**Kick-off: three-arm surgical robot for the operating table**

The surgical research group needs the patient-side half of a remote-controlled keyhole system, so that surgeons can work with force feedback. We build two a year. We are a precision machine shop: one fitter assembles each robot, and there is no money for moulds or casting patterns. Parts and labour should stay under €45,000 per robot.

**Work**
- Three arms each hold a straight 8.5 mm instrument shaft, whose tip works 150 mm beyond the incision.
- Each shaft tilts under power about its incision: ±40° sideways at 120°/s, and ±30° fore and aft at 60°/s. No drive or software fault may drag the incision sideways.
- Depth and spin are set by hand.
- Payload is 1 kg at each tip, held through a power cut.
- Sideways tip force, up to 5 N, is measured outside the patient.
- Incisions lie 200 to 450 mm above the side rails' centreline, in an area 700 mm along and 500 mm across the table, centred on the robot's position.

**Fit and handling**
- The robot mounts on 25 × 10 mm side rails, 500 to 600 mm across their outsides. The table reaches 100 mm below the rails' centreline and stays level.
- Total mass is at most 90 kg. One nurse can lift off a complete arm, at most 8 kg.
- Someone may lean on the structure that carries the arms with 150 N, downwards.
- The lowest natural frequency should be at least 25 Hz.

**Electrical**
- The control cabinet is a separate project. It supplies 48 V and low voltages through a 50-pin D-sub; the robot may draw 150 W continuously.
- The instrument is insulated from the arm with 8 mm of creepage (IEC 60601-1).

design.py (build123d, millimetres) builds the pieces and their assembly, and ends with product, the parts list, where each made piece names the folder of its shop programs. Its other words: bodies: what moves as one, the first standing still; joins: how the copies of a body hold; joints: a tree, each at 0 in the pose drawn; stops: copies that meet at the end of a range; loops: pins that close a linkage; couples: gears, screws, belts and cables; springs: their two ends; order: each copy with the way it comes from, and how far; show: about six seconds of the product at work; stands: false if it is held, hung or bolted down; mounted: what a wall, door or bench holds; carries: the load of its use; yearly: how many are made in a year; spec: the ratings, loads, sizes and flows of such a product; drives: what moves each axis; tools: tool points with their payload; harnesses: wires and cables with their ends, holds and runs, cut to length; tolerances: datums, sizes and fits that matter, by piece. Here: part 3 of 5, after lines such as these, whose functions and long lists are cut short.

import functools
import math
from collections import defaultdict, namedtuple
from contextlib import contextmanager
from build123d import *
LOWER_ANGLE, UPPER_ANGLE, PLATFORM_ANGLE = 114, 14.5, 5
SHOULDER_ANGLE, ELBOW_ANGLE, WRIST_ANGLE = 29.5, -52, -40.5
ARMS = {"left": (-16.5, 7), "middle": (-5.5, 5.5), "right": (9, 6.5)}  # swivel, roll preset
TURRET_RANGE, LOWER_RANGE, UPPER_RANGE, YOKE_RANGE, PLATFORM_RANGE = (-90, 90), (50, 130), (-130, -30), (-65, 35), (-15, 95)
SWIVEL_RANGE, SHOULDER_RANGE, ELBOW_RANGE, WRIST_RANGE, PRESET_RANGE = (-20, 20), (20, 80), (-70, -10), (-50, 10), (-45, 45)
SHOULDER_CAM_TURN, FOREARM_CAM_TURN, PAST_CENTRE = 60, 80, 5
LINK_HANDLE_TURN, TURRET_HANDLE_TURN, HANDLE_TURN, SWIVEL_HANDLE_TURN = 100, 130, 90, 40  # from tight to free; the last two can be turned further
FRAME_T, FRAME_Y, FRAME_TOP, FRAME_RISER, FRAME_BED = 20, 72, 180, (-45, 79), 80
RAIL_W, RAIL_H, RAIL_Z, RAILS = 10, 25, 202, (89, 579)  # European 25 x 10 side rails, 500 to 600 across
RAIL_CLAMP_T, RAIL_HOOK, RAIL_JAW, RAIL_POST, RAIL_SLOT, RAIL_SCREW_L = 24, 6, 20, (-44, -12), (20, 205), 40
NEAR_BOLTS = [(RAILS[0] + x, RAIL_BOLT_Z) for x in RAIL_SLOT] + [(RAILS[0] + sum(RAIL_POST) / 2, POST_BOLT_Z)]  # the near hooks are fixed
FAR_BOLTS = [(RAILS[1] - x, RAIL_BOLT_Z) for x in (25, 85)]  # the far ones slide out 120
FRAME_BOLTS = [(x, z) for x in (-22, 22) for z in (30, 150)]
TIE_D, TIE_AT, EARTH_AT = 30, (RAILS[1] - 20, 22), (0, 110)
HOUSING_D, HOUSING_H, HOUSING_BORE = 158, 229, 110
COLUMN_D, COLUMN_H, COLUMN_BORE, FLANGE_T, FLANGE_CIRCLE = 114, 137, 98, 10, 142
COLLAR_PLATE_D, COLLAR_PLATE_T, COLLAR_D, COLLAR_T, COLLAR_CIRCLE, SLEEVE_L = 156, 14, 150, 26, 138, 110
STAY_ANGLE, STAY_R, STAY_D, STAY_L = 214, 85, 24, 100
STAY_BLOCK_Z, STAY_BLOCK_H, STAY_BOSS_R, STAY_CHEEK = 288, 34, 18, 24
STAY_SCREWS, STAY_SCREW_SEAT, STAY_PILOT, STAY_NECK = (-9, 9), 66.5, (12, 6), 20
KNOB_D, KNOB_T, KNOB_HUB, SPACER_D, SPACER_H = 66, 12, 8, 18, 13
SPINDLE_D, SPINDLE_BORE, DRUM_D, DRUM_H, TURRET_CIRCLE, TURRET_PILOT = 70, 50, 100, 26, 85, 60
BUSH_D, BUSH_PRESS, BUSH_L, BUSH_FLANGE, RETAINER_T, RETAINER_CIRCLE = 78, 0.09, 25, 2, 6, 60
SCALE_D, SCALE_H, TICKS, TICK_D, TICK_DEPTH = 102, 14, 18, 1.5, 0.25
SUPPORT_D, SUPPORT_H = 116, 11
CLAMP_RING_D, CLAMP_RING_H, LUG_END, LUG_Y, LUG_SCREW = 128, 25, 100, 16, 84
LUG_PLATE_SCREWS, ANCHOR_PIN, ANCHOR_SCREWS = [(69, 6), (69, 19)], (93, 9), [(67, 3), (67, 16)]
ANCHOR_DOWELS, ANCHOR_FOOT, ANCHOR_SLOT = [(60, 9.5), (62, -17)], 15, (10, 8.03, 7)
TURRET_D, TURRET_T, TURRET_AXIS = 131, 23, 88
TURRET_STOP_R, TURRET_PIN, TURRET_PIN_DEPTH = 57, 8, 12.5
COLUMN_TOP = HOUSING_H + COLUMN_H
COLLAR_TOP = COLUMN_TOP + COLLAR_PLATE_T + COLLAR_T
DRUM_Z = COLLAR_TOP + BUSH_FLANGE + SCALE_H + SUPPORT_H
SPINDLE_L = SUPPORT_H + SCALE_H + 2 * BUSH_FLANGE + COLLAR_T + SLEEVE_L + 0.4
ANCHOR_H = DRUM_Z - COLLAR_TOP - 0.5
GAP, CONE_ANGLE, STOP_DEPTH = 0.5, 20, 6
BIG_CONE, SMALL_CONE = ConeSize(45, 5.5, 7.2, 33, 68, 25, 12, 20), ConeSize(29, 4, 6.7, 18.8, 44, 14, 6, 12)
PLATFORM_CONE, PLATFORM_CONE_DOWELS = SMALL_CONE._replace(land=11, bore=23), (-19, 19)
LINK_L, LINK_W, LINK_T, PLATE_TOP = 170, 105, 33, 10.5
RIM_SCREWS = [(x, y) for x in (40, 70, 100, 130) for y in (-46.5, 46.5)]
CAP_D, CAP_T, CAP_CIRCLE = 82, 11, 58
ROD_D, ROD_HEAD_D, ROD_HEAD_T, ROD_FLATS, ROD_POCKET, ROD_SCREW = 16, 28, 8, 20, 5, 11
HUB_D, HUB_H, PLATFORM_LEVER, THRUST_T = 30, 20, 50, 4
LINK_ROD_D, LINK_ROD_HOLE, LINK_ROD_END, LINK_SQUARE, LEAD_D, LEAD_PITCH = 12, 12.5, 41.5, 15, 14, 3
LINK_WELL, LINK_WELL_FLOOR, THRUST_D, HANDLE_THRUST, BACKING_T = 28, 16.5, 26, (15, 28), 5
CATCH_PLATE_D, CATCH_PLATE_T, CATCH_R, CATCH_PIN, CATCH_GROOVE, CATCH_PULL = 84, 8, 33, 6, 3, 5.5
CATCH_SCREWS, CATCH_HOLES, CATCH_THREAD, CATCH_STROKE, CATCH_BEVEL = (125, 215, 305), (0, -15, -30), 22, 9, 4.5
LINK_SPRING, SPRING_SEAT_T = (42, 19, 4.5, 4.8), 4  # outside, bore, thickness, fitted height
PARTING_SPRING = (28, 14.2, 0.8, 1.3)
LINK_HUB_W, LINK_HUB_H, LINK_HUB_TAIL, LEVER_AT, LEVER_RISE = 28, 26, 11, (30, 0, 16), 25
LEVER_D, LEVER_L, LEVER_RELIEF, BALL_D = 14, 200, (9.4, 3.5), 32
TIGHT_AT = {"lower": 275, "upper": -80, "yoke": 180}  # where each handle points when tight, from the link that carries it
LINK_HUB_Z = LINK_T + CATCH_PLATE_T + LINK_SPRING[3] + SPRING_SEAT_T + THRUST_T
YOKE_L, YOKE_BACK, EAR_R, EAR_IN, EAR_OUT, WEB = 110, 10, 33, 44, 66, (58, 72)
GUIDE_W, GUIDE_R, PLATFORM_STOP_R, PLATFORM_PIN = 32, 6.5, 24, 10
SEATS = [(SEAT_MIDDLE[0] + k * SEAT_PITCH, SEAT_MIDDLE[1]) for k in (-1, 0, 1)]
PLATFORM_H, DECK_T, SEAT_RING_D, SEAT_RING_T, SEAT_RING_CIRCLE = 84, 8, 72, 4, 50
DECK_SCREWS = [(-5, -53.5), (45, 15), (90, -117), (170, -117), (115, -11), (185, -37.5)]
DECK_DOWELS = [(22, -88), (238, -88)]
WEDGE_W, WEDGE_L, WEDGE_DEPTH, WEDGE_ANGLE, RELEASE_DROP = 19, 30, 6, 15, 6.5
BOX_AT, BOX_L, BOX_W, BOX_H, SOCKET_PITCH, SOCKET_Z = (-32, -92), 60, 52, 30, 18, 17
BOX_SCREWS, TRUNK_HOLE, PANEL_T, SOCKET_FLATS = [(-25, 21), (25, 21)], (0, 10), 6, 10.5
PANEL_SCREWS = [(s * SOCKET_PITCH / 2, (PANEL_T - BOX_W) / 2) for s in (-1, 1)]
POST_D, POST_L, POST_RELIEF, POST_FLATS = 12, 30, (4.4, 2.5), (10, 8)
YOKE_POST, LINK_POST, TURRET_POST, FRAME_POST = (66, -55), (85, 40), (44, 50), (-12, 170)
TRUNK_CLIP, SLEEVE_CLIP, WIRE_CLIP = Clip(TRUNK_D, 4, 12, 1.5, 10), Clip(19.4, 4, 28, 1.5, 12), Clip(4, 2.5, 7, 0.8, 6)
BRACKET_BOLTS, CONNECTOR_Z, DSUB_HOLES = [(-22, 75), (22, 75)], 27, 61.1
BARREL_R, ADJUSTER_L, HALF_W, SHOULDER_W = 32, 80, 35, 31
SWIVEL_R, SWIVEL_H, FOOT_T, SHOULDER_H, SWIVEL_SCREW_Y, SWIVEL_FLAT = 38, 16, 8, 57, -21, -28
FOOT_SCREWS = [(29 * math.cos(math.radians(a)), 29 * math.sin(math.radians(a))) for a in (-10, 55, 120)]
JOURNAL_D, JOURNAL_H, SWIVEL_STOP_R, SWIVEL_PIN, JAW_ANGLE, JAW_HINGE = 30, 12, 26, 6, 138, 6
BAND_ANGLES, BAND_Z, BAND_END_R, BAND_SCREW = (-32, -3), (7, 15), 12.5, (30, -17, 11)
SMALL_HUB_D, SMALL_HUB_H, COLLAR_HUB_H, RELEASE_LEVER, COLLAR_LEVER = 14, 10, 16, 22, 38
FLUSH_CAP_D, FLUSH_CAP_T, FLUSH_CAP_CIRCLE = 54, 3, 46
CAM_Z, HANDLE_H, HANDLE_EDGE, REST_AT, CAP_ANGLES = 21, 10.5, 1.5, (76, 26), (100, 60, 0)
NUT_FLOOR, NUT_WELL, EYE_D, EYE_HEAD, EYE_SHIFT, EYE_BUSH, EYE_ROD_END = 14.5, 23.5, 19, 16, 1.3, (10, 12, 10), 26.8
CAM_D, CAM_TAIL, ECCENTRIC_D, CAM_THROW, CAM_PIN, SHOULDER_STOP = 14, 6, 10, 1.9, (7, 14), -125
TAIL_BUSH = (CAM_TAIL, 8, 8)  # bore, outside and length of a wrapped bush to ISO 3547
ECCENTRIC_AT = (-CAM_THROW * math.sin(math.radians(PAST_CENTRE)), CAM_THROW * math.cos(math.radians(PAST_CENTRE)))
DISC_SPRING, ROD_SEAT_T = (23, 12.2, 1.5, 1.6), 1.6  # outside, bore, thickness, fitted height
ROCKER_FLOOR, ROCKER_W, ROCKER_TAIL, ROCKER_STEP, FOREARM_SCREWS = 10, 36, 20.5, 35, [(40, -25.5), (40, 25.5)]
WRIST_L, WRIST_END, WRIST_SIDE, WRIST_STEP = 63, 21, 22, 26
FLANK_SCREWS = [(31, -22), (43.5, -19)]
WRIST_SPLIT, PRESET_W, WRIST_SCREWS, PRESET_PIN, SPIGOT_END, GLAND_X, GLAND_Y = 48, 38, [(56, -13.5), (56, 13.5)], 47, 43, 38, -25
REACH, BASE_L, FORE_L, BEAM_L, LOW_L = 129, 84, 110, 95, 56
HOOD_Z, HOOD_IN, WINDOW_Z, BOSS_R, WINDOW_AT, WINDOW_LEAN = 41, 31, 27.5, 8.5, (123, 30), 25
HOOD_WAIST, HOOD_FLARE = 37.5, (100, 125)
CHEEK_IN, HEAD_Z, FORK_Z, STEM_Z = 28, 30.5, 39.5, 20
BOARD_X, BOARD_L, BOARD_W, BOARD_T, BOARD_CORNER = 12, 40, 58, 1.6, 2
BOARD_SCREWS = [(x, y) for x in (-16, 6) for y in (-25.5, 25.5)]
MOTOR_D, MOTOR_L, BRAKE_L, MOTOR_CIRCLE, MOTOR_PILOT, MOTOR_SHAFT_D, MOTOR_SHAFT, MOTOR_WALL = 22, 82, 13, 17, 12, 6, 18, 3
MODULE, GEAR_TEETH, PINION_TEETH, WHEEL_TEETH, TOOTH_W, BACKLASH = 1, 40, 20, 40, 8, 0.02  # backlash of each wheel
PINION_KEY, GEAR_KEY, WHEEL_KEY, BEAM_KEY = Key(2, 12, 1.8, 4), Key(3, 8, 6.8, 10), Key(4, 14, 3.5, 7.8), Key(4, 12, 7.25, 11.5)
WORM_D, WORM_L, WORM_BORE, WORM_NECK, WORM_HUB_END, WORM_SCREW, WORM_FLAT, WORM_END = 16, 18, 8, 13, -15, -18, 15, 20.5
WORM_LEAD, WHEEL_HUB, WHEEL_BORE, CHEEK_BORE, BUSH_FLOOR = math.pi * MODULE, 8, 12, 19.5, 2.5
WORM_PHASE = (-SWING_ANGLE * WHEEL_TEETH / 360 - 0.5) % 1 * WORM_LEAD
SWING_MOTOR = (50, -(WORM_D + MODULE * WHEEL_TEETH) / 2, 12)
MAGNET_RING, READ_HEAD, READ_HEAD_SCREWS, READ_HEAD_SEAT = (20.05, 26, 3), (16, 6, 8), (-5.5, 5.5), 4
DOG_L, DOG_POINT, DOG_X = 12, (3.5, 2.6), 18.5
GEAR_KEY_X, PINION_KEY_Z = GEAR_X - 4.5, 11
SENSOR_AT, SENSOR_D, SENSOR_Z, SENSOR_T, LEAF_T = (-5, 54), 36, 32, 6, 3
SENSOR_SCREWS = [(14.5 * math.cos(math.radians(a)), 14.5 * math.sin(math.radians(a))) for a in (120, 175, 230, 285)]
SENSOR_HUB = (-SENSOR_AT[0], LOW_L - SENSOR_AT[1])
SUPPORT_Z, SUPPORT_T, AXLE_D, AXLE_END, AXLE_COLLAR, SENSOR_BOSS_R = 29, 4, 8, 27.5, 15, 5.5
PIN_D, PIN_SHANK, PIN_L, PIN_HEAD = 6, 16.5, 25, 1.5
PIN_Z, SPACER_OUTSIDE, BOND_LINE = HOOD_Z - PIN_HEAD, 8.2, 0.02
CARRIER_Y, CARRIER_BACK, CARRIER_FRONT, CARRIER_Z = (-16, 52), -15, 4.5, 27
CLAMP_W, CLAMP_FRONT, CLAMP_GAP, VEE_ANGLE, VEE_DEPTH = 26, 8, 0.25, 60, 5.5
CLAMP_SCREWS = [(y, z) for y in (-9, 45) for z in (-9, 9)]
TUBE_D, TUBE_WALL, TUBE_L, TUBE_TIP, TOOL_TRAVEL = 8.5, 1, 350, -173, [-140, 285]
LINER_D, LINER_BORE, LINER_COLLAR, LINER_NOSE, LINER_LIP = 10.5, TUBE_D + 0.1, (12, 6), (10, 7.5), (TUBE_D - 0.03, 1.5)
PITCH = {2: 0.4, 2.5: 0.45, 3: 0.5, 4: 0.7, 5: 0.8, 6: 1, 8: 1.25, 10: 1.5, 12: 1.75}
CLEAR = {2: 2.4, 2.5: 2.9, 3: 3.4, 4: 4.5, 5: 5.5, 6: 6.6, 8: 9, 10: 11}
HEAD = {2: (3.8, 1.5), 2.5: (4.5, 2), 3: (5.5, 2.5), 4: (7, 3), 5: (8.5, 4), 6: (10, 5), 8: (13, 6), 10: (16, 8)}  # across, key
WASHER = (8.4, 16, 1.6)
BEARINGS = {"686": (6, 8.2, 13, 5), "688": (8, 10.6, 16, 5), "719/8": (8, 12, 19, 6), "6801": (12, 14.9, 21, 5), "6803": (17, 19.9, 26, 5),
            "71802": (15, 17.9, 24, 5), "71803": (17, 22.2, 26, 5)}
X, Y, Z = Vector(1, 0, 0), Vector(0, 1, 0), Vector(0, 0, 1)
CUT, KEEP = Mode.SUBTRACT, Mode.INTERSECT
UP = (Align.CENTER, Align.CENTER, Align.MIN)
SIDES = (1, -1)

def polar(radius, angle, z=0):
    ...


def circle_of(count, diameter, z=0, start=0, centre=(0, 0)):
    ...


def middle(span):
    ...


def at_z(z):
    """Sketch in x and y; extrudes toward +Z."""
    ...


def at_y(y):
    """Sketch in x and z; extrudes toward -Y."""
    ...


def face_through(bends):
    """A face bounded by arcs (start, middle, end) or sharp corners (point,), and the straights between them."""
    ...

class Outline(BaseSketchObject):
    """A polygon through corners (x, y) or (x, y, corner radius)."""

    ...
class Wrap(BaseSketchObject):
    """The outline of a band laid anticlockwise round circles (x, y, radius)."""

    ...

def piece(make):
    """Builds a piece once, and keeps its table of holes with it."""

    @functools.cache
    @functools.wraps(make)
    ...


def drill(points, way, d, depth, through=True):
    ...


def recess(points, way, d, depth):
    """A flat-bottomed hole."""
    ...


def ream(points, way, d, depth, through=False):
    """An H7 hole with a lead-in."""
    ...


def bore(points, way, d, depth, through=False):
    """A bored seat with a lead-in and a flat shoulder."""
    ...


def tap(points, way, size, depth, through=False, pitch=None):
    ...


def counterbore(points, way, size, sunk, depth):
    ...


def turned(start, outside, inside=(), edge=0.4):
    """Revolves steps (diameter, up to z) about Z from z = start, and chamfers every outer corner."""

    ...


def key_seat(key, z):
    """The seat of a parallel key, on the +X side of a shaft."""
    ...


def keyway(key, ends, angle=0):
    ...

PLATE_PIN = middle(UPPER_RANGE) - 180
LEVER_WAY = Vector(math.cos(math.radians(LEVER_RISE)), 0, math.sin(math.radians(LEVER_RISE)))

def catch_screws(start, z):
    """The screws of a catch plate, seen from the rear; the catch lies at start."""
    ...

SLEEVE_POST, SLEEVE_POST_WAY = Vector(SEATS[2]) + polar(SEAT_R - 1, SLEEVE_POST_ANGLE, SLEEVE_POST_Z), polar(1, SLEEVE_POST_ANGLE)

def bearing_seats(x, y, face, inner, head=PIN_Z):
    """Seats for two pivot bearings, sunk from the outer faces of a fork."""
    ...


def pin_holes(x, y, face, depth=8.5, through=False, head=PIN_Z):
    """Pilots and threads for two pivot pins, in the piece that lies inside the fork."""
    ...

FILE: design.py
@piece
def make_fork_link():
    with BuildPart() as link:
        with BuildSketch():
            Wrap((0, 0, BOSS_R), (FORE_L, 0, BOSS_R))
            Wrap((0, 0, 11), (30, 0, 7))
        extrude(amount=FORK_Z, both=True)
        with BuildSketch(Plane.XZ):
            for s in SIDES:
                Outline((-20, s * STEM_Z), (10, s * STEM_Z, 4), (18, s * 12, 8.5), (38, s * 12, 8.5), (46, s * FORK_Z, 24), (2 * FORE_L, s * FORK_Z), (2 * FORE_L, s * 60), (-20, s * 60))
            Outline((62, -WINDOW_Z, 8.5), (2 * FORE_L, -WINDOW_Z), (2 * FORE_L, WINDOW_Z), (62, WINDOW_Z, 8.5))
        extrude(amount=20, both=True, mode=CUT)
        bearing_seats(FORE_L, 0, FORK_Z, WINDOW_Z)
        floor = AXLE_COLLAR - 0.1
        for s in SIDES:
            bore([Z * s * STEM_Z], Z * -s, BEARINGS["688"][2] + BOND_LINE, STEM_Z - floor)
        drill([Z * floor], -Z, 14, 2 * floor)
    return link.part


def flexure_leaves(thick):
    """A rim, and a hub between two leaves that give along X."""
    Cylinder(SENSOR_D / 2 - 0.02, thick, align=UP)
    with BuildSketch(mode=Mode.PRIVATE) as windows:
        with Locations((2.5, 1)):
            Circle(12.5)
        with Locations(SENSOR_HUB):
            Circle(SENSOR_BOSS_R, mode=CUT)
            Rectangle(LEAF_T, SENSOR_D, mode=CUT)
        fillet([v for v in windows.vertices() if abs(abs(v.X - SENSOR_HUB[0]) - LEAF_T / 2) < 0.01], 1.6)
    extrude(windows.sketch, thick, mode=CUT)


@piece
def make_sensor_flexure():
    boss = STEM_Z - SENSOR_Z
    with BuildPart() as flexure:
        flexure_leaves(SENSOR_T)
        with Locations((*SENSOR_HUB, boss)):
            Cylinder(SENSOR_BOSS_R, -boss, align=UP)
        bore([(*SENSOR_HUB, boss)], Z, AXLE_D, AXLE_END - STEM_Z + 0.5)
        drill([(*SENSOR_HUB, SENSOR_T)], -Z, CLEAR[4], SENSOR_T + SENSOR_Z - AXLE_END - 0.5)
        drill([(x, y, 0) for x, y in SENSOR_SCREWS], Z, CLEAR[2.5], SENSOR_T)
    return flexure.part


@piece
def make_support_flexure():  # takes the other half of the fork link's load, 280 N at the drive's peak, so that no leaf is twisted
    top = SUPPORT_T + SUPPORT_Z - STEM_Z - 0.3
    with BuildPart() as flexure:
        flexure_leaves(SUPPORT_T)
        with Locations((*SENSOR_HUB, SUPPORT_T)):
            Cylinder(SENSOR_BOSS_R, top - SUPPORT_T, align=UP)
        ream([(*SENSOR_HUB, top)], -Z, AXLE_D, top, through=True)
    return flexure.part


@piece
def make_sensor_axle():  # screwed to the sensor flexure, free to slide in the other
    with BuildPart() as axle:
        turned(-AXLE_END, [(AXLE_D - BOND_LINE, -AXLE_COLLAR), (10.5, AXLE_COLLAR), (AXLE_D - BOND_LINE, AXLE_END)], edge=0.3)
        tap([Z * AXLE_END], -Z, 4, 7)
    return axle.part


def vee_half_width(depth):
    """Of the vee that touches the tool's liner, so far from the tool's axis."""
    lean = math.radians(VEE_ANGLE / 2)
    return (LINER_D / 2 - depth * math.sin(lean)) / math.cos(lean)


def liner_seat(side):
    """A vee on the +X or -X side of the tool, with a pocket for the liner's collar."""
    with BuildSketch(at_y(CARRIER_Y[1]), mode=Mode.PRIVATE) as vee:
        Outline(*((side * depth, s * vee_half_width(depth)) for depth, s in ((0, -1), (VEE_DEPTH, -1), (VEE_DEPTH, 1), (0, 1))))
    extrude(vee.sketch, CARRIER_Y[1] - CARRIER_Y[0], mode=CUT)
    with BuildSketch(Plane.YZ, mode=Mode.PRIVATE) as pocket, Locations((middle(CARRIER_Y), 0)):
        RectangleRounded(LINER_COLLAR[1] + 0.2, LINER_COLLAR[0] + 5, 2.2)
    extrude(pocket.sketch, side * (LINER_COLLAR[0] / 2 + 0.3), mode=CUT)


@piece
def make_tool_carrier():
    with BuildPart() as carrier:
        with BuildSketch(at_y(CARRIER_Y[1])):
            half = CLAMP_W / 2 + 0.2
            Outline((CARRIER_BACK, -CARRIER_Z), (CARRIER_FRONT, -CARRIER_Z), (CARRIER_FRONT, -half), (-CLAMP_GAP, -half),
                    (-CLAMP_GAP, half), (CARRIER_FRONT, half), (CARRIER_FRONT, CARRIER_Z), (CARRIER_BACK, CARRIER_Z))
        extrude(amount=CARRIER_Y[1] - CARRIER_Y[0])
        liner_seat(-1)
        pin_holes(0, 0, CARRIER_Z, 10.5)
        pin_holes(0, BEAM_L - LOW_L, CARRIER_Z, 10.5)
        tap([(-CLAMP_GAP, y, z) for y, z in CLAMP_SCREWS], -X, 4, 9)
    return carrier.part


@piece
def make_tool_clamp():  # 0.2 N m on its screws squeezes the liner onto the tube; it meets the carrier before the liner is crushed
    with BuildPart() as clamp:
        with BuildSketch(at_y(CARRIER_Y[1])):
            half = CLAMP_W / 2
            Outline((CLAMP_GAP, -half), (CLAMP_FRONT, -half), (CLAMP_FRONT, half), (CLAMP_GAP, half))
        extrude(amount=CARRIER_Y[1] - CARRIER_Y[0])
        liner_seat(1)
        drill([(CLAMP_FRONT, middle(CARRIER_Y), 0)], -X, 1, 0.4, through=False)  # centre mark
        drill([(CLAMP_GAP, y, z) for y, z in CLAMP_SCREWS], X, CLEAR[4], CLAMP_FRONT - CLAMP_GAP)
    return clamp.part


@piece
def make_tool_liner():  # unslit, it insulates the tube from the earthed arm with 8 mm of creepage
    (low, high), (nose, reach), (collar, width) = CARRIER_Y, LINER_NOSE, LINER_COLLAR
    with BuildPart() as liner:
        turned(low - reach, [(nose, low), (LINER_D, (low + high - width) / 2), (collar, (low + high + width) / 2), (LINER_D, high), (nose, high + reach)], edge=0.1)
        ream([Z * (high + reach)], -Z, LINER_BORE, high - low + 2 * reach - LINER_LIP[1])
        bore([Z * (low - reach)], Z, *LINER_LIP, through=True)
    return liner.part


@piece
def make_tool_tube():
    with BuildPart() as tube:
        with BuildSketch():
            Circle(TUBE_D / 2)
            Circle(TUBE_D / 2 - TUBE_WALL, mode=CUT)
        extrude(amount=TUBE_L)
    return tube.part


@piece
def make_pivot_pin():
    with BuildPart() as pin:
        turned(-PIN_L, [(5, -PIN_SHANK), (PIN_D - BOND_LINE, 0), (8, PIN_HEAD)])
        drill([Z * PIN_HEAD], -Z, 3, 4, through=False)
        with BuildSketch(at_z(PIN_HEAD)):
            RegularPolygon(1.5, 6, major_radius=False)
        extrude(amount=-2.5, mode=CUT)
    return pin.part


def pivot_spacer(face, head=PIN_Z):  # from a bearing's inner ring to the face inside the fork
    length = head - BEARINGS["686"][3] - face
    with BuildPart() as spacer:
        turned(0, [(SPACER_OUTSIDE, length)], [(PIN_D + 0.1, length)], edge=0.1)
    return spacer.part


@piece
def make_long_spacer():
    return pivot_spacer(CARRIER_Z)


@piece
def make_short_spacer():
    return pivot_spacer(HEAD_Z, HOOD_WAIST)


@piece
def make_interface_board():
    with BuildPart() as board:
        with BuildSketch():
            RectangleRounded(BOARD_L, BOARD_W, BOARD_CORNER)
            with Locations(*BOARD_SCREWS):
                Circle(1.35, mode=CUT)
        extrude(amount=BOARD_T)
    return board.part


# ================================================================ Bought parts
def key_socket(z, across, depth):
    with BuildSketch(at_z(z), mode=Mode.PRIVATE) as socket:
        RegularPolygon(across / 2, 6, major_radius=False)
    extrude(socket.sketch, -depth, mode=CUT)


@piece
def make_screw(size, length):
    with BuildPart() as screw:
        turned(-length, [(size, 0), (HEAD[size][0], size)], edge=size * 0.08)
        key_socket(size, HEAD[size][1], size * 0.55)
    return screw.part


@piece
def make_button_screw(size, length):
    with BuildPart() as screw:
        with BuildSketch(Plane.XZ):
            Outline((0, -length), (size / 2, -length), (size / 2, 0), (size * 0.95, 0), (size * 0.95, size * 0.55, size * 0.48), (0, size * 0.55))
        revolve(axis=Axis.Z)
        key_socket(size * 0.55, HEAD[size - 1][1], size * 0.35)
    return screw.part


@piece
def make_stud(size, length, key=0):
    with BuildPart() as stud:
        turned(-length, [(size, 0)], edge=size * 0.1)
        if key:
            key_socket(0, key, key)
    return stud.part


@piece
def make_dowel(size, length):
    with BuildPart() as dowel:
        turned(0, [(size, length)], edge=size * 0.1)
    return dowel.part


@piece
def make_lock_nut(size, across, height):
    with BuildPart() as nut:
        with BuildSketch():
            RegularPolygon(across / 2, 6, major_radius=False)
        extrude(amount=height)
        Cylinder(across * 0.46, height + size * 0.3, align=UP)
        Hole(size / 2)
    return nut.part


@piece
def make_nut(size, across, height):
    with BuildPart() as nut:
        with BuildSketch():
            RegularPolygon(across / 2, 6, major_radius=False)
        extrude(amount=height)
        Hole(size / 2)
    return nut.part


@piece
def make_ring(inside, outside, thick):
    with BuildPart() as ring:
        Cylinder(outside / 2, thick, align=UP)
        Hole(inside / 2)
    return ring.part


@piece
def make_jack_post():
    with BuildPart() as post:
        with BuildSketch():
            RegularPolygon(2.5, 6, major_radius=False)
        extrude(amount=6)
        turned(-8, [(3, 0)], edge=0.3)
        recess([Z * 6], -Z, 3, 4.5)
    return post.part


@piece
def make_rail_screw():  # its lever lifts and ratchets past the frame
    with BuildPart() as screw:
        turned(-RAIL_SCREW_L, [(10, 0), (16, 8), (20, 32)], edge=0.8)
        with BuildSketch(Plane.XZ):
            Wrap((0, 24, 6), (73, 48, 5))
        extrude(amount=5.5, both=True)
    return screw.part


@piece
def make_ball_knob():
    with BuildPart() as knob:
        with Locations(Z * 14):
            Sphere(BALL_D / 2)
        split(bisect_by=Plane.XY)
        recess([(0, 0, 0)], Z, 8.5, 3)
        recess([(0, 0, 0)], Z, 8, 17)
    return knob.part


@piece
def make_catch():  # the body of an indexing plunger
    with BuildPart() as catch:
        with BuildSketch():
            RegularPolygon(7, 6, major_radius=False)
            Circle(CATCH_PIN / 2 + 0.02, mode=CUT)
        extrude(amount=6)
        turned(-CATCH_THREAD, [(12, 0)], [(CATCH_PIN + 0.04, 6 - CATCH_THREAD), (8, 8 + CATCH_STROKE - CATCH_THREAD), (CATCH_PIN + 0.04, 0)], edge=0.2)
    return catch.part


@piece
def make_catch_pin():  # its bevel rides out of the holes as the clamp is tightened
    with BuildPart() as pin:
        turned(-CATCH_THREAD - CATCH_STROKE, [(CATCH_PIN, 6 - CATCH_THREAD), (7.8, 8 - CATCH_THREAD), (CATCH_PIN, 6), (14, 18), (25, 25)], edge=0.3)
        with BuildSketch(Plane.YZ), Locations((CATCH_PIN / 2, -CATCH_THREAD - CATCH_STROKE)):
            RegularPolygon(CATCH_BEVEL, 4)
        extrude(amount=CATCH_PIN, both=True, mode=CUT)
    return pin.part


def worm_thread(radius):
    """Half the thickness of the worm's thread at that radius."""
    return WORM_LEAD / 4 - (radius - WORM_D / 2) * math.tan(math.radians(20))


@piece
def make_worm():
    root, tip = WORM_D / 2 - 1.25 * MODULE, WORM_D / 2 + 1.2 * MODULE
    section = Plane.XZ * face_through([(Vector(r, s * (WORM_LEAD / 2 - worm_thread(r))),) for r, s in ((root, -1), (tip, -1), (tip, 1), (root, 1))])
    groove = Solid.sweep(section, Wire(Edge.make_helix(WORM_LEAD, WORM_LEAD, WORM_D / 2)), is_frenet=True)
    with BuildPart() as worm:
        turned(-WORM_L / 2, [(WORM_D + 2 * MODULE, WORM_L / 2), (WORM_NECK, WORM_END)], [(WORM_BORE, WORM_END)], edge=0.3)
        for k in range(-5, 3):
            add(Pos(0, 0, WORM_PHASE + k * WORM_LEAD) * groove, mode=CUT, clean=False)
        drill([(WORM_NECK / 2, 0, WORM_FLAT)], -X, 3, WORM_NECK / 2)
    return worm.part


def wheel_gap(z):
    """The gap that the worm rolls out between two teeth of its wheel, at z from the middle plane."""
    pitch_r = MODULE * WHEEL_TEETH / 2

    def rack(u, side):
        return WORM_LEAD * math.atan2(z, u) / 2 / math.pi + side * (worm_thread(math.hypot(u, z)) + BACKLASH / 2)

    def flank(u, side):
        touch = (WORM_D / 2 - u) * 0.02 / (rack(u + 0.01, side) - rack(u - 0.01, side))
        return Vector(touch, u + SWING_MOTOR[1], z).rotate(Axis.Z, 90 + 180 / WHEEL_TEETH - math.degrees((touch - rack(u, side)) / pitch_r))

    deep, high = math.sqrt((WORM_D / 2 + 1.2 * MODULE) ** 2 - z * z), WORM_D / 2 - 1.4 * MODULE
    steps = (deep, middle((deep, high)), high)
    left, right = [flank(u, -1) for u in steps], [flank(u, 1) for u in steps[::-1]]
    return Wire([Edge.make_three_point_arc(*left), Edge.make_line(left[2], right[0]), Edge.make_three_point_arc(*right), Edge.make_line(right[2], left[0])])


@piece
def make_worm_wheel():  # throated, so that it bears on the worm along a line
    half = TOOTH_W / 2
    gap = Solid.make_loft([wheel_gap((half + 0.1) * k / 2) for k in range(-2, 3)])
    with BuildPart() as wheel:
        turned(-half - WHEEL_HUB, [(20, -half), (MODULE * (WHEEL_TEETH + 2.8), half)], [(WHEEL_BORE, half)], edge=0.5)
        keyway(WHEEL_KEY, (-half - WHEEL_HUB, half), 90)
        Torus(-SWING_MOTOR[1], WORM_D / 2 - MODULE, mode=CUT)
        add([gap.rotate(Axis.Z, 360 * k / WHEEL_TEETH) for k in range(WHEEL_TEETH)], mode=CUT)
    return wheel.part


@piece
def make_earth_pin():
    with BuildPart() as pin:
        turned(-12, [(6, 20)], edge=0.8)
        with BuildSketch():
            RegularPolygon(6, 6, major_radius=False)
        extrude(amount=5)
    return pin.part


@piece
def make_thrust_washer(inside, outside):  # a needle cage between two hardened washers
    with BuildPart() as washer:
        turned(0, [(outside, 1), (outside - 1, THRUST_T - 1), (outside, THRUST_T)], [(inside + 0.2, THRUST_T)], edge=0.2)
    return washer.part


@piece
def make_disc_spring(outside, inside, thick, height):
    a, b, rise = inside / 2, outside / 2, height - thick
    with BuildPart() as spring:
        with BuildSketch(Plane.XZ):
            Outline((a, rise), (b - 1, 0), (b, 0), (b, thick), (a + 1, height), (a, height))
        revolve(axis=Axis.Z)
    return spring.part


@piece
def make_inner_ring(name):
    hole, split, _, width = BEARINGS[name]
    with BuildPart() as ring:
        turned(0, [(split, width)], [(hole, width)], edge=0.2)
    return ring.part


@piece
def make_outer_ring(name):
    _, split, outside, width = BEARINGS[name]
    with BuildPart() as ring:
        turned(0, [(outside, width)], [(outside - 2, 0.3), (split + 0.1, width - 0.3), (outside - 2, width)], edge=0.2)
    return ring.part


@piece
def make_gearmotor(length):
    with BuildPart() as motor:
        turned(-length, [(MOTOR_D - 1, 9 - length), (MOTOR_D, 0), (MOTOR_PILOT - 0.03, 2)], [(0, -10), (MOTOR_SHAFT_D + 0.06, 2)], edge=0.3)
        recess(circle_of(3, MOTOR_CIRCLE), -Z, 2.5, 6)
    return motor.part


@piece
def make_motor_shaft():
    with BuildPart() as shaft:
        turned(-10, [(MOTOR_SHAFT_D, MOTOR_SHAFT)], edge=0.3)
        with Locations((MOTOR_SHAFT_D / 2 + 1.5, 0, 4)):
            Box(4, 4, MOTOR_SHAFT, align=UP, mode=CUT)
    return shaft.part


@piece
def make_keyed_motor_shaft():
    with BuildPart() as shaft:
        turned(-10, [(MOTOR_SHAFT_D, MOTOR_SHAFT)], edge=0.3)
        key_seat(PINION_KEY, PINION_KEY_Z)
    return shaft.part


@piece
def make_spring_dog():
    with BuildPart() as dog:
        turned(-DOG_L, [(DOG_POINT[0], DOG_POINT[1] - DOG_L), (5, 0)], edge=0.3)
        key_socket(0, 2.5, 2.5)
    return dog.part


@piece
def make_read_head():
    with BuildPart() as head:
        Box(*READ_HEAD, align=UP)
        counterbore([(x, 0, READ_HEAD[2]) for x in READ_HEAD_SCREWS], -Z, 2, READ_HEAD[2] - READ_HEAD_SEAT, READ_HEAD[2])
    return head.part


@piece
def make_key(size):
    with BuildPart() as key:
        with BuildSketch():
            SlotOverall(size.length, size.width)
        extrude(amount=size.width)
    return key.part

@piece
def make_strain_gauge():  # the leaf bends in an S, so two grids lie at each end of it
    with BuildPart() as gauge:
        Box(5, 4.5, 0.3, align=UP)
    return gauge.part


@piece
def make_grease_nipple():
    with BuildPart() as nipple:
        turned(-4, [(5, 4), (4, 10), (6, 14)], edge=0.8)
        with BuildSketch():
            RegularPolygon(3.5, 6, major_radius=False)
        extrude(amount=5)
    return nipple.part


@piece
def make_gland(size, cable):
    with BuildPart() as gland:
        turned(-8, [(size, 5), (size + 4, 16)], edge=0.8)
        with BuildSketch():
            RegularPolygon((size + 3) / 2, 6, major_radius=False)
        extrude(amount=3.5)
        Hole(cable / 2)
    return gland.part


@piece
def make_arm_socket():
    with BuildPart() as socket:
        turned(-14, [(12, 0), (14, 1.5)], [(0, -9), (9, 1.5)], edge=0.3)
        with Locations(Z * -14), GridLocations(0, SOCKET_FLATS + 2, 1, 2):
            Box(12, 2, 14, align=UP, mode=CUT)
    return socket.part


@piece
def make_base_connector():
    with BuildPart() as connector:
        with BuildSketch():
            RectangleRounded(67, 15.4, 1.5)
            with GridLocations(DSUB_HOLES, 0, 2, 1):
                Circle(1.6, mode=CUT)
        extrude(amount=1)
        with BuildSketch(at_z(-11)):
            Outline((-26.5, 5.5, 2), (-24.5, -5.5, 2), (24.5, -5.5, 2), (26.5, 5.5, 2))
        extrude(amount=18)
    return connector.part


@piece
def make_cable_clip(cable, screw, reach, wall, width):
    with BuildPart() as clip:
        with BuildSketch(Plane.XZ):
            Outline((-1.5 * screw, 0), (reach, 0), (reach, 2 * wall), (-1.5 * screw, 2 * wall))
            with Locations((reach, cable / 2 + wall)):
                Circle(cable / 2 + wall)
                Circle(cable / 2, mode=CUT)
        extrude(amount=width / 2, both=True)
        Hole(CLEAR[screw] / 2)
    return clip.part


# ================================================================ Putting it together
# A "glue" join on a thread is medium thread lock, which a key undoes; on a bearing, a keyed hub or a shim that goes in blind, it is a retaining compound of low strength
PLACES, BODIES, JOINS, JOINTS, STOPS, LOOPS, COUPLES, DRIVES, TOOLS, HARNESSES = defaultdict(list), {"base": []}, [], [], [], [], [], [], [], []
SPRINGS, ORDER = [], []
_benches = [ORDER]


def on(frame, point=(0, 0, 0), out=Z, x=None):
    """The place at a point of frame, with its Z along out."""
    out = Vector(out)
    return frame * Plane(Vector(point), x_dir=x or (Y if abs(out.X) > 0.5 else X), z_dir=out).location


def spot(frame, *point):
    return [round(v, 3) for v in (frame * Location(Vector(*point))).position]


def heading(frame, way=Z):
    return [round(v, 6) for v in (frame * Location(Vector(way))).position - frame.position]


def copy(name, body, place):
    PLACES[name].append(place)
    BODIES.setdefault(body, []).append(f"{name}-{len(PLACES[name])}")
    return BODIES[body][-1]


def step(copies, frame, way, travel):
    _benches[-1].append({"put": copies, "from": heading(frame, way), "travel": travel} if _benches[-1] else {"put": copies})
    return copies


def put(name, body, place, way=Z, travel=40, **joins):
    """One copy, which comes from way (its own axis), and its joins to other copies."""
    new, = step([copy(name, body, place)], place, way, travel)
    JOINS.extend([new, other, how] for how, other in joins.items())
    return new


def screws(size, length, body, frame, points, out, travel=0):
    places = [on(frame, point, out) for point in points]
    return step([copy(f"Screw M{size}x{length}", body, place) for place in places], frame, out, travel or length + 15)


def bearing(name, place, outer_body, inner_body, seat=None, way=Z, travel=15):
    """Gives the inner ring."""
    outer, inner = step([copy(f"{name} outer ring", outer_body, place), copy(f"{name} inner ring", inner_body, place)], place, way, travel)
    JOINS.extend([[outer, seat, "press"]] * bool(seat))
    return inner


def bonded_bearing(name, place, outer_body, inner_body, seat, shaft, way=Z, travel=15):
    """Both rings are slip fits with retaining compound, so that no fitting force crosses the balls."""
    inner = bearing(name, place, outer_body, inner_body, None, way, travel)
    JOINS.extend([[BODIES[outer_body][-1], seat, "glue"], [inner, shaft, "glue"]])


def shaft_key(key, body, place, z, shaft):
    put(f"Key {key.width}x{key.width}x{key.length}", body, on(place, (key.floor, 0, z), X, Z), Z, 5, press=shaft)


@contextmanager
def bench(name, frame, way, travel):
    """What is put inside is built aside, and goes in as one."""
    _benches.append([])
    yield
    steps = _benches.pop()
    first = not _benches[-1]
    _benches[-1].append({"group": name, "steps": steps})
    _benches[-1].append({"put": ["@" + name]} if first else {"put": ["@" + name], "from": heading(frame, way), "travel": travel})


def joint(name, parent, child, frame, span=None, drawn=0, axis=Z, stop=None, **more):
    JOINTS.append({"name": name, "type": "hinge", "on": parent, "moves": child, "at": spot(frame), "axis": heading(frame, axis), **more})
    if span:
        JOINTS[-1]["range"] = [end - drawn for end in span]
        STOPS.extend({"joint": name, "at": end - drawn, "between": stop} for end in span if stop)


WORLD = Location()
STAY = Rot(0, 0, STAY_ANGLE)
TURRET = Pos(0, 0, DRUM_Z + DRUM_H)
LOWER = on(TURRET, Z * TURRET_AXIS, -Y) * Rot(0, 0, LOWER_ANGLE)
UPPER = LOWER * Pos(LINK_L, 0, 0) * Rot(0, 0, UPPER_ANGLE - LOWER_ANGLE)
YOKE = UPPER * Pos(LINK_L, 0, 0) * Rot(0, 0, -UPPER_ANGLE)
FORK = on(YOKE, (YOKE_L, 0, -YOKE_BACK), Y)
PLATFORM = FORK * Rot(0, 0, PLATFORM_ANGLE)
BOX = PLATFORM * Pos(*BOX_AT, PLATFORM_H / 2)
BRACKET = on(WORLD, (0, FRAME_Y + FRAME_T, BRACKET_BOLTS[0][1] + 3), Y)
CONNECTOR = on(BRACKET, (0, -12, CONNECTOR_Z), -Y)
ARM_SOCKETS = [on(BOX, (k * SOCKET_PITCH, -BOX_W / 2, SOCKET_Z), -Y) for k in (1, 0, -1)]
CLIPS = {}


def build_base():
    put("Column housing", "base", WORLD)
    for s in SIDES:
        put("Table frame", "base", on(WORLD, (0, s * (FRAME_Y + FRAME_T / 2) + FRAME_T / 2, 0), -Y), Z * -s)
        outside = s * (FRAME_Y + FRAME_T)
        if s > 0:
            put("Tie bar", "base", on(WORLD, (TIE_AT[0], 0, TIE_AT[1]), -Y))
        screws(10, 40, "base", WORLD, [(x, outside, z) for x, z in FRAME_BOLTS + [TIE_AT]], Y * s)
        for x, inward, bolts in zip(RAILS, SIDES, (NEAR_BOLTS, FAR_BOLTS)):
            clamp = on(WORLD, (x, outside + s * RAIL_CLAMP_T / 2, RAIL_Z), Y * -inward, X * inward)
            put("Rail clamp", "base", clamp, Y)
            for bolt in bolts:
                seat = on(WORLD, (bolt[0], outside + s * RAIL_CLAMP_T, bolt[1]), Y * s)
                put("Washer M8", "base", seat)
                screws(8, 45, "base", seat, [Z * WASHER[2]], Z)
            put("Rail screw", "base", on(WORLD, (x, outside + s * RAIL_CLAMP_T / 2, RAIL_Z - RAIL_H / 2 - RAIL_SCREW_L), -Z, Y * s), Z, RAIL_JAW + RAIL_HOOK + 5)
    put("Column", "base", Pos(0, 0, HOUSING_H) * STAY)
    screws(6, 16, "base", WORLD, circle_of(8, FLANGE_CIRCLE, HOUSING_H + FLANGE_T - 6, 22.5), Z)
    block = Pos(0, 0, STAY_BLOCK_Z) * STAY
    put("Stay block", "base", block, X)
    screws(5, 16, "base", block, [(STAY_SCREW_SEAT, 0, z) for z in STAY_SCREWS], X, 60)

    top, ring = Pos(0, 0, COLLAR_TOP), Pos(0, 0, DRUM_Z) * STAY
    with bench("column head", WORLD, Z, 150):
        collar = put("Collar", "base", Pos(0, 0, COLLAR_TOP - COLLAR_T))
        put("Spindle bush", "base", top, press=collar)
        put("Spindle bush", "base", on(top, Z * -(COLLAR_T + SLEEVE_L), -Z), press=collar)
        plate = Pos(0, 0, COLUMN_TOP) * STAY
        put("Collar plate", "base", plate, -Z, 130)
        screws(6, 20, "base", plate, circle_of(4, COLLAR_CIRCLE, 6, 45), -Z)
        put("Stay rod", "base", plate * Pos(STAY_R, 0, 0), -Z)
        put("Stay spacer", "base", plate * Pos(STAY_R, 0, COLLAR_PLATE_T))
        screws(8, 35, "base", plate, [(STAY_R, 0, COLLAR_PLATE_T + SPACER_H)], Z)
        for point in ANCHOR_DOWELS:
            put("Dowel 6x16", "base", top * STAY * Pos(*point, -8), press=collar)
        anchor = put("Anchor block", "base", top * STAY)
        screws(5, 30, "base", top * STAY, [(x, y, ANCHOR_H - 6.5) for x, y in ANCHOR_SCREWS], Z)
        put("Dowel 8x18", "base", top * STAY * Pos(*ANCHOR_PIN, ANCHOR_H - 11), press=anchor)
        screws(4, 10, "base", top * STAY, [(ANCHOR_PIN[0], ANCHOR_PIN[1] + 14, ANCHOR_H - 6)], Y)
        with bench("turret", WORLD, Z, 180):
            turret = put("Turret", "turret", TURRET)
            pin = put("Dowel 8x18", "turret", on(TURRET, polar(TURRET_STOP_R, STAY_ANGLE - 180, TURRET_PIN_DEPTH), -Z), press=turret)
            spindle = put("Spindle", "turret", Pos(0, 0, DRUM_Z), -Z)
            screws(6, 30, "turret", WORLD, circle_of(8, TURRET_CIRCLE, DRUM_Z + 7), -Z)
            band = put("Clamp ring", "base", ring, -Z, 200)
            rings = ("Support ring", Pos(0, 0, DRUM_Z - SUPPORT_H) * Rot(0, 0, 53), SUPPORT_H, Y), ("Scale ring", top * Pos(0, 0, BUSH_FLANGE) * Rot(0, 0, -100), SCALE_H, -X)
            for name, place, height, way in rings:
                put(name, "turret", place, -Z, 180)
                put("Set screw M6x16", "turret", on(place, way * (SCALE_D - 0.05) / 2 + Z * height / 2, way, Z))
        retainer = Pos(0, 0, DRUM_Z - SPINDLE_L - RETAINER_T)
        put("Spindle retainer", "turret", retainer, -Z)
        screws(5, 16, "turret", retainer, circle_of(4, RETAINER_CIRCLE), -Z)
    knob = on(block, (STAY_R, -STAY_NECK / 2 - 20, 0), -Y)
    with bench("star knob", knob, Z, 30):
        star = put("Star knob", "base", knob * Rot(0, 0, -10))
        put("Stud M8x30", "base", knob * Pos(0, 0, 10), -Z, glue=star)
    stud_handle("turret clamp", "Collar handle", "base", on(ring, (LUG_SCREW, -LUG_Y, CLAMP_RING_H / 2), -Y, -Z), "Set screw M6x40", band, TURRET_HANDLE_TURN)
    put("Lug plate", "base", on(ring, (0, LUG_Y, CLAMP_RING_H), Y))
    screws(3, 8, "base", ring, [(x, LUG_Y + 1.5, z) for x, z in LUG_PLATE_SCREWS], Y)
    put("Grease nipple", "base", ring * Pos(LUG_SCREW, ANCHOR_PIN[1], CLAMP_RING_H))
    joint("turret", "base", "turret", TURRET, TURRET_RANGE, stop=[pin, band], holds_by=[band, spindle])
    put("Connector bracket", "base", BRACKET)
    screws(6, 16, "base", BRACKET, [(x, 3, 5) for x, _ in BRACKET_BOLTS], Z)
    put("Base connector", "base", CONNECTOR)
    for s in SIDES:
        put("Jack post", "base", CONNECTOR * Pos(s * DSUB_HOLES / 2, 0, 1))
        put("Jack nut", "base", on(CONNECTOR, (s * DSUB_HOLES / 2, 0, -4), -Z))
    put("Earth pin", "base", on(WORLD, (EARTH_AT[0], -FRAME_Y - FRAME_T, EARTH_AT[1]), -Y))
    cable_post("frame", "base", on(WORLD, (FRAME_POST[0], FRAME_Y + FRAME_T, FRAME_POST[1]), Y))


def stud_handle(name, kind, body, place, screw, seat, turn):
    """The handle is held where it is to come tight, and a long set screw or stud is run through it with thread lock."""
    handle = put(kind, name, place)
    stud = put(screw, name, place * Pos(0, 0, SMALL_HUB_H - 0.5), Z, int(screw.split("x")[-1]) + 5, glue=handle)
    joint(name, body, name, place, (0, turn), type="screw", pitch=PITCH[6], holds_by=[handle, seat])
    return stud


def link_clamp(name, rear, front, frame, cap):
    """frame: the joint's place on the rear link, which carries rod, handle and catch. The handle's thread has MoS2 paste."""
    clamp, catch = f"{name} clamp", f"{name} catch"
    frame *= Rot(0, 0, TIGHT_AT[name])
    rod = put("Link pull rod", rear, frame, -Z, 100)
    face = on(frame, Z * -LINK_T, -Z, -X)
    put("Catch plate", rear, face, Z, 60)
    screws(5, 12, rear, face, catch_screws(0, CATCH_PLATE_T - 5), Z)
    put("Thrust washer", rear, frame * Pos(0, 0, LINK_WELL_FLOOR))
    put("Backing washer", rear, frame * Pos(0, 0, LINK_WELL_FLOOR + THRUST_T))
    put("Lock nut M12", rear, frame * Pos(0, 0, LINK_WELL_FLOOR + THRUST_T + BACKING_T))
    at_hub = on(frame, Z * -LINK_HUB_Z, -Z)
    put("Link disc spring", rear, face * Pos(0, 0, CATCH_PLATE_T), Z, 50)
    put("Spring seat", rear, at_hub * Pos(0, 0, -THRUST_T - SPRING_SEAT_T), Z, 50)
    put("Handle thrust washer", rear, at_hub * Pos(0, 0, -THRUST_T))
    with bench(clamp, at_hub, Z, 30):
        hub = put("Handle hub", clamp, at_hub)
        at_lever = on(at_hub, LEVER_AT, LEVER_WAY)
        lever = put("Link handle", clamp, at_lever, glue=hub)
        put("Ball knob", clamp, at_lever * Pos(0, 0, LEVER_L), glue=lever)
    at_catch = at_hub * Pos(-CATCH_R, 0, LINK_HUB_TAIL)
    step([copy("Catch", clamp, at_catch), copy("Catch pin", catch, at_catch)], at_catch, Z, 35)
    joint(clamp, rear, clamp, at_hub, (0, LINK_HANDLE_TURN), type="screw", pitch=LEAD_PITCH, holds_by=[hub, rod], after={catch: CATCH_PULL})
    joint(catch, clamp, catch, at_catch, (0, CATCH_STROKE), type="slide")
    put("Joint cap", front, cap * Pos(0, 0, LINK_T))
    screws(3, 16, front, cap, circle_of(3, CAP_CIRCLE, LINK_T + CAP_T - 3), Z)


def parting_spring(body, frame, out):
    put("Parting spring", body, on(frame, out * (GAP - PARTING_SPRING[3]), out))


def seat_release(name, under):
    """Undone, the screw hangs on its nut below the pin's thread, so that an arm drops right into its wedge before the screw is started."""
    turn = 360 * RELEASE_DROP / PITCH[6]
    with bench(name, under, Z, 30):
        ring = put("Seat ring", "platform", under)
        stud = stud_handle(name, "Release handle", "platform", under * Pos(0, 0, SEAT_RING_T), "Set screw M6x30", ring, turn)
        nut = put("Thin nut M6", name, on(under, Z * -RELEASE_DROP, -Z), glue=stud)
    JOINTS[-1]["comes_out"] = True
    STOPS.append({"joint": name, "at": turn, "between": [nut, ring]})
    screws(3, 8, "platform", under, circle_of(2, SEAT_RING_CIRCLE, SEAT_RING_T - 2, 90), Z)


def link(name, frame):
    body = name.lower()
    with bench(body, frame, Z, 30):
        put(name, body, frame)
        plate = put("Friction plate", body, frame, -Z)
        screws(4, 12, body, frame, [(x, y, GAP + 4.2) for x, y in RIM_SCREWS], -Z)
        pin = put("Dowel 12x26", body, on(frame, polar(BIG_CONE.stop_r, PLATE_PIN, BIG_CONE.pin_end), -Z), press=plate)
    return plate, pin


def cable_clip(name, size, body, place, screw_length):
    hold = {"by": put(name, body, place), "at": spot(place, size.reach, 0, size.cable / 2 + size.wall), "along": heading(place, Y)}
    screws(size.screw, screw_length, body, place, [Z * 2 * size.wall], Z)
    return hold


def cable_post(name, body, place, clip="Cable clip", size=TRUNK_CLIP):
    put("Cable post", body, place)
    CLIPS[name] = cable_clip(clip, size, body, place * Pos(0, 0, POST_L), 10)


def build_set_up_arm():
    cable_post("turret", "turret", on(TURRET, (TURRET_POST[0], LINK_T, TURRET_POST[1]), Y) * Rot(0, 0, 25))
    parting_spring("turret", LOWER, Z)
    ring = put("Big cone ring", "lower link", LOWER)
    lower_plate, pin = link("Lower link", LOWER)
    joint("lower link", "turret", "lower link", LOWER, LOWER_RANGE, LOWER_ANGLE, stop=[pin, "Turret-1"], holds_by=[ring, "Turret-1"])
    link_clamp("lower", "turret", "lower link", LOWER * Rot(0, 0, -LOWER_ANGLE), LOWER * Rot(0, 0, 180))

    parting_spring("lower link", UPPER, -Z)
    ring = put("Big cone ring", "lower link", UPPER, -Z)
    upper_plate, pin = link("Upper link", UPPER * Rot(180, 0, 0))
    joint("upper link", "lower link", "upper link", UPPER, UPPER_RANGE, UPPER_ANGLE - LOWER_ANGLE, stop=[pin, lower_plate], holds_by=[ring, upper_plate])
    link_clamp("upper", "upper link", "lower link", UPPER, LOWER * Pos(LINK_L, 0, 0))

    parting_spring("upper link", YOKE, Z)
    ring = put("Big cone ring", "yoke", YOKE)
    with bench("yoke", YOKE, Z, 30):
        yoke = put("Yoke", "yoke", YOKE)
        pin = put("Dowel 12x26", "yoke", on(YOKE, polar(BIG_CONE.stop_r, 180 - middle(YOKE_RANGE), BIG_CONE.pin_end), -Z), press=yoke)
    joint("yoke", "upper link", "yoke", YOKE, YOKE_RANGE, -UPPER_ANGLE, stop=[pin, upper_plate], holds_by=[ring, upper_plate])
    link_clamp("yoke", "upper link", "yoke", UPPER * Pos(LINK_L, 0, 0), YOKE * Rot(0, 0, 180))

    half = PLATFORM_H / 2
    with bench("platform", FORK, X, 80):
        block = put("Platform", "platform", PLATFORM)
        for point in DECK_DOWELS:
            put("Dowel 6x16", "platform", on(PLATFORM, (*point, DECK_T + 8.5 - half), -Z), press=block)
        top = put("Top deck", "platform", PLATFORM * Pos(0, 0, half - DECK_T))
        bottom = put("Bottom deck", "platform", PLATFORM * Pos(0, 0, -half), -Z)
        for s in SIDES:
            screws(4, 12, "platform", PLATFORM, [(x, y, s * (half - 4.2)) for x, y in DECK_SCREWS], Z * s)
        for x, y in SEATS:
            put("Dowel 6x12", "platform", PLATFORM * Pos(x, y + SWIVEL_STOP_R, half - DECK_T), press=top)
        cone = put("Platform cone", "yoke", FORK * Pos(0, 0, -half - GAP), -Z)
    for y in PLATFORM_CONE_DOWELS:
        JOINS.append([put("Dowel 8x26", "yoke", FORK * Pos(0, y, 1 - EAR_OUT), -Z, press=yoke), cone, "press"])
    pin = put("Dowel 10x28", "yoke", on(FORK, (-PLATFORM_STOP_R, 0, EAR_OUT), -Z), -Z, press=yoke)
    put("Rod housing", "yoke", FORK * Pos(0, 0, half))
    joint("platform", "yoke", "platform", FORK, PLATFORM_RANGE, PLATFORM_ANGLE, stop=[pin, top], holds_by=[cone, bottom])
    rod = put("Platform pull rod", "yoke", on(FORK, Z * (ROD_POCKET - EAR_OUT), -Z), Z, 170)
    screws(3, 16, "yoke", FORK, [(ROD_SCREW, 0, ROD_POCKET - EAR_OUT - ROD_HEAD_T)], -Z)
    face = on(FORK, Z * (EAR_OUT + 2), Z, -X)
    put("Thrust washer", "yoke", face)
    handle = put("Platform handle", "platform clamp", face * Pos(0, 0, THRUST_T))
    joint("platform clamp", "yoke", "platform clamp", face, (0, HANDLE_TURN), type="screw", pitch=PITCH[12], holds_by=[handle, rod])
    for side, seat in zip(ARMS, SEATS):
        seat_release(f"{side} release", on(PLATFORM, (*seat, -half), -Z))

    cable_post("yoke", "yoke", on(YOKE, (*YOKE_POST, -YOKE_BACK - EAR_R), -Z, -Y))
    cable_post("link", "upper link", on(UPPER * Rot(180, 0, 0), (*LINK_POST, LINK_T), Z, Y))
    cable_post("sleeve", "platform", on(PLATFORM, SLEEVE_POST, SLEEVE_POST_WAY, Z) * Rot(0, 0, -20), "Sleeve clip", SLEEVE_CLIP)
    put("Trunk gland", "platform", on(BOX, (*TRUNK_HOLE, -DECK_T), -Z))
    with bench("socket panel", BOX, Z, 40):
        put("Socket panel", "platform", BOX)
        for place in ARM_SOCKETS:
            put("Arm socket", "platform", place)
            put("Socket nut", "platform", on(place, Z * -PANEL_T, -Z, Y))
    screws(3, 16, "platform", BOX, [(x, y, -DECK_T) for x, y in PANEL_SCREWS], -Z)
    put("Junction box", "platform", BOX)
    screws(3, 16, "platform", BOX, [(x, y, -DECK_T) for x, y in BOX_SCREWS], -Z)


# The three arms stand side by side: before one rolls or swivels through its whole range, the middle one is raised and its neighbours are turned away
RAISED = {"middle wrist": 45, "middle shoulder": 50}
TURNED_AWAY = {"left": {"right swivel": 10, "middle elbow": 10, "middle swivel": 20}, "middle": {"left swivel": 4.5, "right swivel": 3}, "right": {"middle swivel": -6.8, "right shoulder": -9}}


def sprung_nut(clamp, cam, body, place):
    """The eye rod hangs on the eccentric, and its far end slides through the disc spring."""
    rod = f"{clamp} rod"
    put("Disc spring", body, place)
    put("Rod seat", body, place * Pos(0, 0, DISC_SPRING[3]))
    put("Lock nut M8", rod, place * Pos(0, 0, DISC_SPRING[3] + ROD_SEAT_T))
    joint(rod, clamp, rod, cam * Pos(*ECCENTRIC_AT, 0))
    LOOPS.append({"between": [body, rod], "type": "slot", "at": spot(place), "axis": heading(cam), "along": heading(place)})


def eye_rod(clamp, place, way, travel):
    """Gives the bush in the rod's eye."""
    rod = f"{clamp} rod"
    with bench(rod, place, way, travel):
        eye = put("Eye rod", rod, place)
        return put("Eye bush", rod, on(place, (0, -EYE_BUSH[2] / 2, CAM_Z + ECCENTRIC_AT[1] - 0.02), Y), press=eye)


def tail_bush(body, cam, seat):
    """Pressed in through the cam's journal. The tail runs dry in it; the journal has MoS2 paste."""
    put("Tail bush", body, cam * Pos(0, 0, -EYE_D / 2 - TAIL_BUSH[2]), Z, 60, press=seat)


def flush_cap(body, frame, face, start):
    s = math.copysign(1, face)
    place = on(frame, Z * (face - s * FLUSH_CAP_T), Z * s, polar(1, start))
    put("Flush cap", body, place)
    screws(2, 6, body, place, circle_of(3, FLUSH_CAP_CIRCLE, FLUSH_CAP_T - 1.8), Z)


def cam_with_handle(name, kind, place):
    with bench(name, place, Z, 60):
        shaft = put(kind, name, place)
        handle = put("Clamp handle", name, place * Pos(0, 0, BARREL_R + GAP))
        put("Dowel 3x16", name, on(place, (0, -8, BARREL_R + 5), Y), press=handle)
    return shaft


def build_adjuster(side, number, seat):
    """From the coupling pin to the wrist, whose place it gives."""
    shoulder, upper, fore, wrist = (f"{side} {part}" for part in ("shoulder", "upper arm", "forearm", "wrist"))
    foot = seat * Rot(0, 0, ARMS[side][0])
    at_shoulder = on(foot, Z * SHOULDER_H, -Y)
    at_upper = at_shoulder * Rot(0, 0, SHOULDER_ANGLE)
    at_fore = at_upper * Pos(ADJUSTER_L, 0, 0) * Rot(0, 0, ELBOW_ANGLE)
    at_wrist = at_fore * Pos(ADJUSTER_L, 0, 0) * Rot(0, 0, WRIST_ANGLE)

    journal = put("Coupling pin", "platform", seat)
    collar = put("Swivel collar", shoulder, foot, -Z, 110)
    screws(3, 5, shoulder, foot, [BAND_SCREW], X)
    lug = put("Shoulder", shoulder, at_shoulder, Y)
    screws(5, 16, shoulder, foot, [(x, y, 7) for x, y in FOOT_SCREWS], -Z)
    joint(f"{side} swivel", "platform", shoulder, foot, SWIVEL_RANGE, ARMS[side][0], stop=[f"Dowel 6x12-{number}", collar], holds_by=[collar, journal], after=RAISED | TURNED_AWAY[side])
    stud_handle(f"{side} swivel clamp", "Collar handle", shoulder, on(foot, (SWIVEL_FLAT, SWIVEL_SCREW_Y, SWIVEL_H / 2), -X, Z) * Rot(0, 0, 15), "Stud M6x55", collar, SWIVEL_HANDLE_TURN)

    pin = put("Dowel 6x18", shoulder, on(at_shoulder, polar(SMALL_CONE.stop_r, middle(SHOULDER_RANGE) + SHOULDER_STOP, SMALL_CONE.pin_end), -Z), press=lug)
    ring = put("Small cone ring", upper, at_upper, -Z)
    cam = on(at_upper, (-ECCENTRIC_AT[0], 0, -CAM_Z), Y)
    with bench(upper, at_upper, -Z, 70):
        arm = put("Upper arm", upper, at_upper)
        put("Rest screw", upper, on(at_upper, (REST_AT[0], BARREL_R, -REST_AT[1]), Y))
        tail_bush(upper, cam, arm)
        eye = eye_rod(f"{side} shoulder clamp", at_upper * Rot(0, 180, 0), -Z, 40)
        shaft = cam_with_handle(f"{side} shoulder clamp", "Shoulder cam", cam)
        tangent = put("Dowel 3x20", upper, at_upper * Pos(-ECCENTRIC_AT[0] - CAM_PIN[0], CAM_PIN[1], -CAM_Z - 9), press=arm)
        put("Stud M8x50", upper, at_upper * Pos(ADJUSTER_L, 0, ROCKER_TAIL + 11), glue=arm)
    joint(f"{side} shoulder", shoulder, upper, at_upper, SHOULDER_RANGE, SHOULDER_ANGLE, stop=[pin, arm], holds_by=[ring, lug])
    joint(f"{side} shoulder clamp", upper, f"{side} shoulder clamp", cam, (0, SHOULDER_CAM_TURN), axis=-Z, stop=[shaft, tangent], holds_by=[shaft, eye])
    sprung_nut(f"{side} shoulder clamp", cam, upper, at_shoulder * Pos(0, 0, NUT_FLOOR))
    flush_cap(shoulder, at_shoulder, SHOULDER_W, CAP_ANGLES[0])

    ring = put("Small cone ring", upper, at_fore)
    cam = on(at_fore, (ADJUSTER_L + ECCENTRIC_AT[0], 0, CAM_Z), Y, -X)
    with bench(fore, at_fore, Z, 50):
        forearm = put("Forearm", fore, at_fore)
        pin = put("Dowel 6x16", fore, on(at_fore, polar(SMALL_CONE.stop_r, -90 - middle(ELBOW_RANGE), ROCKER_FLOOR), -Z), press=forearm)
        with bench(f"{side} rocker", at_fore, Z, 40):
            rocker = put("Rocker", fore, at_fore)
            tail_bush(fore, cam, rocker)
        eye = eye_rod(f"{side} forearm clamp", at_fore * Pos(ADJUSTER_L, 0, 0), Z, 70)
        shaft = cam_with_handle(f"{side} forearm clamp", "Forearm cam", cam)
        tangent = put("Dowel 3x20", fore, at_fore * Pos(ADJUSTER_L + ECCENTRIC_AT[0] + CAM_PIN[0], CAM_PIN[1], ROCKER_FLOOR + 1), press=rocker)
    joint(f"{side} elbow", upper, fore, at_fore, ELBOW_RANGE, ELBOW_ANGLE, stop=[pin, arm], holds_by=[ring, forearm])
    joint(f"{side} forearm clamp", fore, f"{side} forearm clamp", cam, (0, FOREARM_CAM_TURN), axis=-Z, stop=[shaft, tangent], holds_by=[shaft, eye])
    put("Lock nut M8", upper, at_fore * Pos(0, 0, ROCKER_TAIL))
    with bench(f"{side} forearm cover", at_fore, Z, 30):
        put("Forearm cover", fore, at_fore)
        put("Rest screw", fore, on(at_fore, (ADJUSTER_L - REST_AT[0], BARREL_R, REST_AT[1]), Y))
    screws(4, 25, fore, at_fore, [(x, y, GAP + 4.2) for x, y in FOREARM_SCREWS], -Z)
    flush_cap(fore, at_fore, HALF_W, CAP_ANGLES[1])

    ring = put("Small cone ring", fore, at_wrist, -Z)
    with bench(wrist, at_wrist, -Z, 60):
        block = put("Wrist", wrist, at_wrist)
        pin = put("Dowel 6x18", wrist, at_wrist * Pos(polar(SMALL_CONE.stop_r, -90 - middle(WRIST_RANGE), -SMALL_CONE.pin_end)), press=block)
        put("Arm gland", wrist, on(at_wrist, (GLAND_X, GLAND_Y, 0), -Y, Z))
        screws(3, 5, wrist, at_wrist, [(x, y, WRIST_SIDE - 3) for x, y in FLANK_SCREWS], Z)
    joint(f"{side} wrist", fore, wrist, at_wrist, WRIST_RANGE, WRIST_ANGLE, stop=[pin, forearm], holds_by=[ring, block])
    sprung_nut(f"{side} forearm clamp", cam, fore, on(at_wrist, Z * -NUT_FLOOR, -Z))
    flush_cap(wrist, at_wrist, -HALF_W, CAP_ANGLES[2])
    return at_wrist


def gearmotor(name, side, body, place, turn, key=None):
    """A gearmotor with its three face screws; gives its case, its shaft and the shaft's place."""
    rotor, shaft_place = f"{side} {name.lower()} motor", place * Rot(0, 0, turn)
    pair = [copy(f"{name} gearmotor", body, place), copy(f"{name} gearmotor shaft", rotor, shaft_place)]
    if key:
        with bench(rotor, place, -Z, 160):
            step(pair, place, -Z, 160)
            shaft_key(key, rotor, shaft_place, PINION_KEY_Z, pair[1])
    else:
        step(pair, place, -Z, 160)
    screws(2.5, 8, body, place, circle_of(3, MOTOR_CIRCLE, MOTOR_WALL), Z, 70)
    joint(rotor, body, rotor, place)
    return pair, rotor, shaft_place


def pivots(frame, point, spacer, fork_body, fork, pin_body, inner, head=PIN_Z):
    """Bearing and spacer are bonded on the pin, which clamps them at 2 N m. The outer rings slide into the fork, and are bonded there under 20 N of preload."""
    for s in SIDES:
        place = on(frame, (*point, s * head), Z * s)
        with bench(f"pivot {len(PLACES['Pivot pin']) + 1}", place, Z, 30):
            pin = put("Pivot pin", pin_body, place, glue=inner)
            bonded_bearing("Pivot bearing", place * Pos(0, 0, -5), fork_body, pin_body, fork, pin, -Z, 30)
            put(spacer, pin_body, on(place, Z * -5, -Z), glue=pin)


def read_head(body, place):
    head = put("Read head", body, place)
    screws(2, 8, body, place, [(x, 0, READ_HEAD_SEAT) for x in READ_HEAD_SCREWS], Z)
    return head, on(place, (READ_HEAD[0] / 2, 0, READ_HEAD[2] - 3), X)
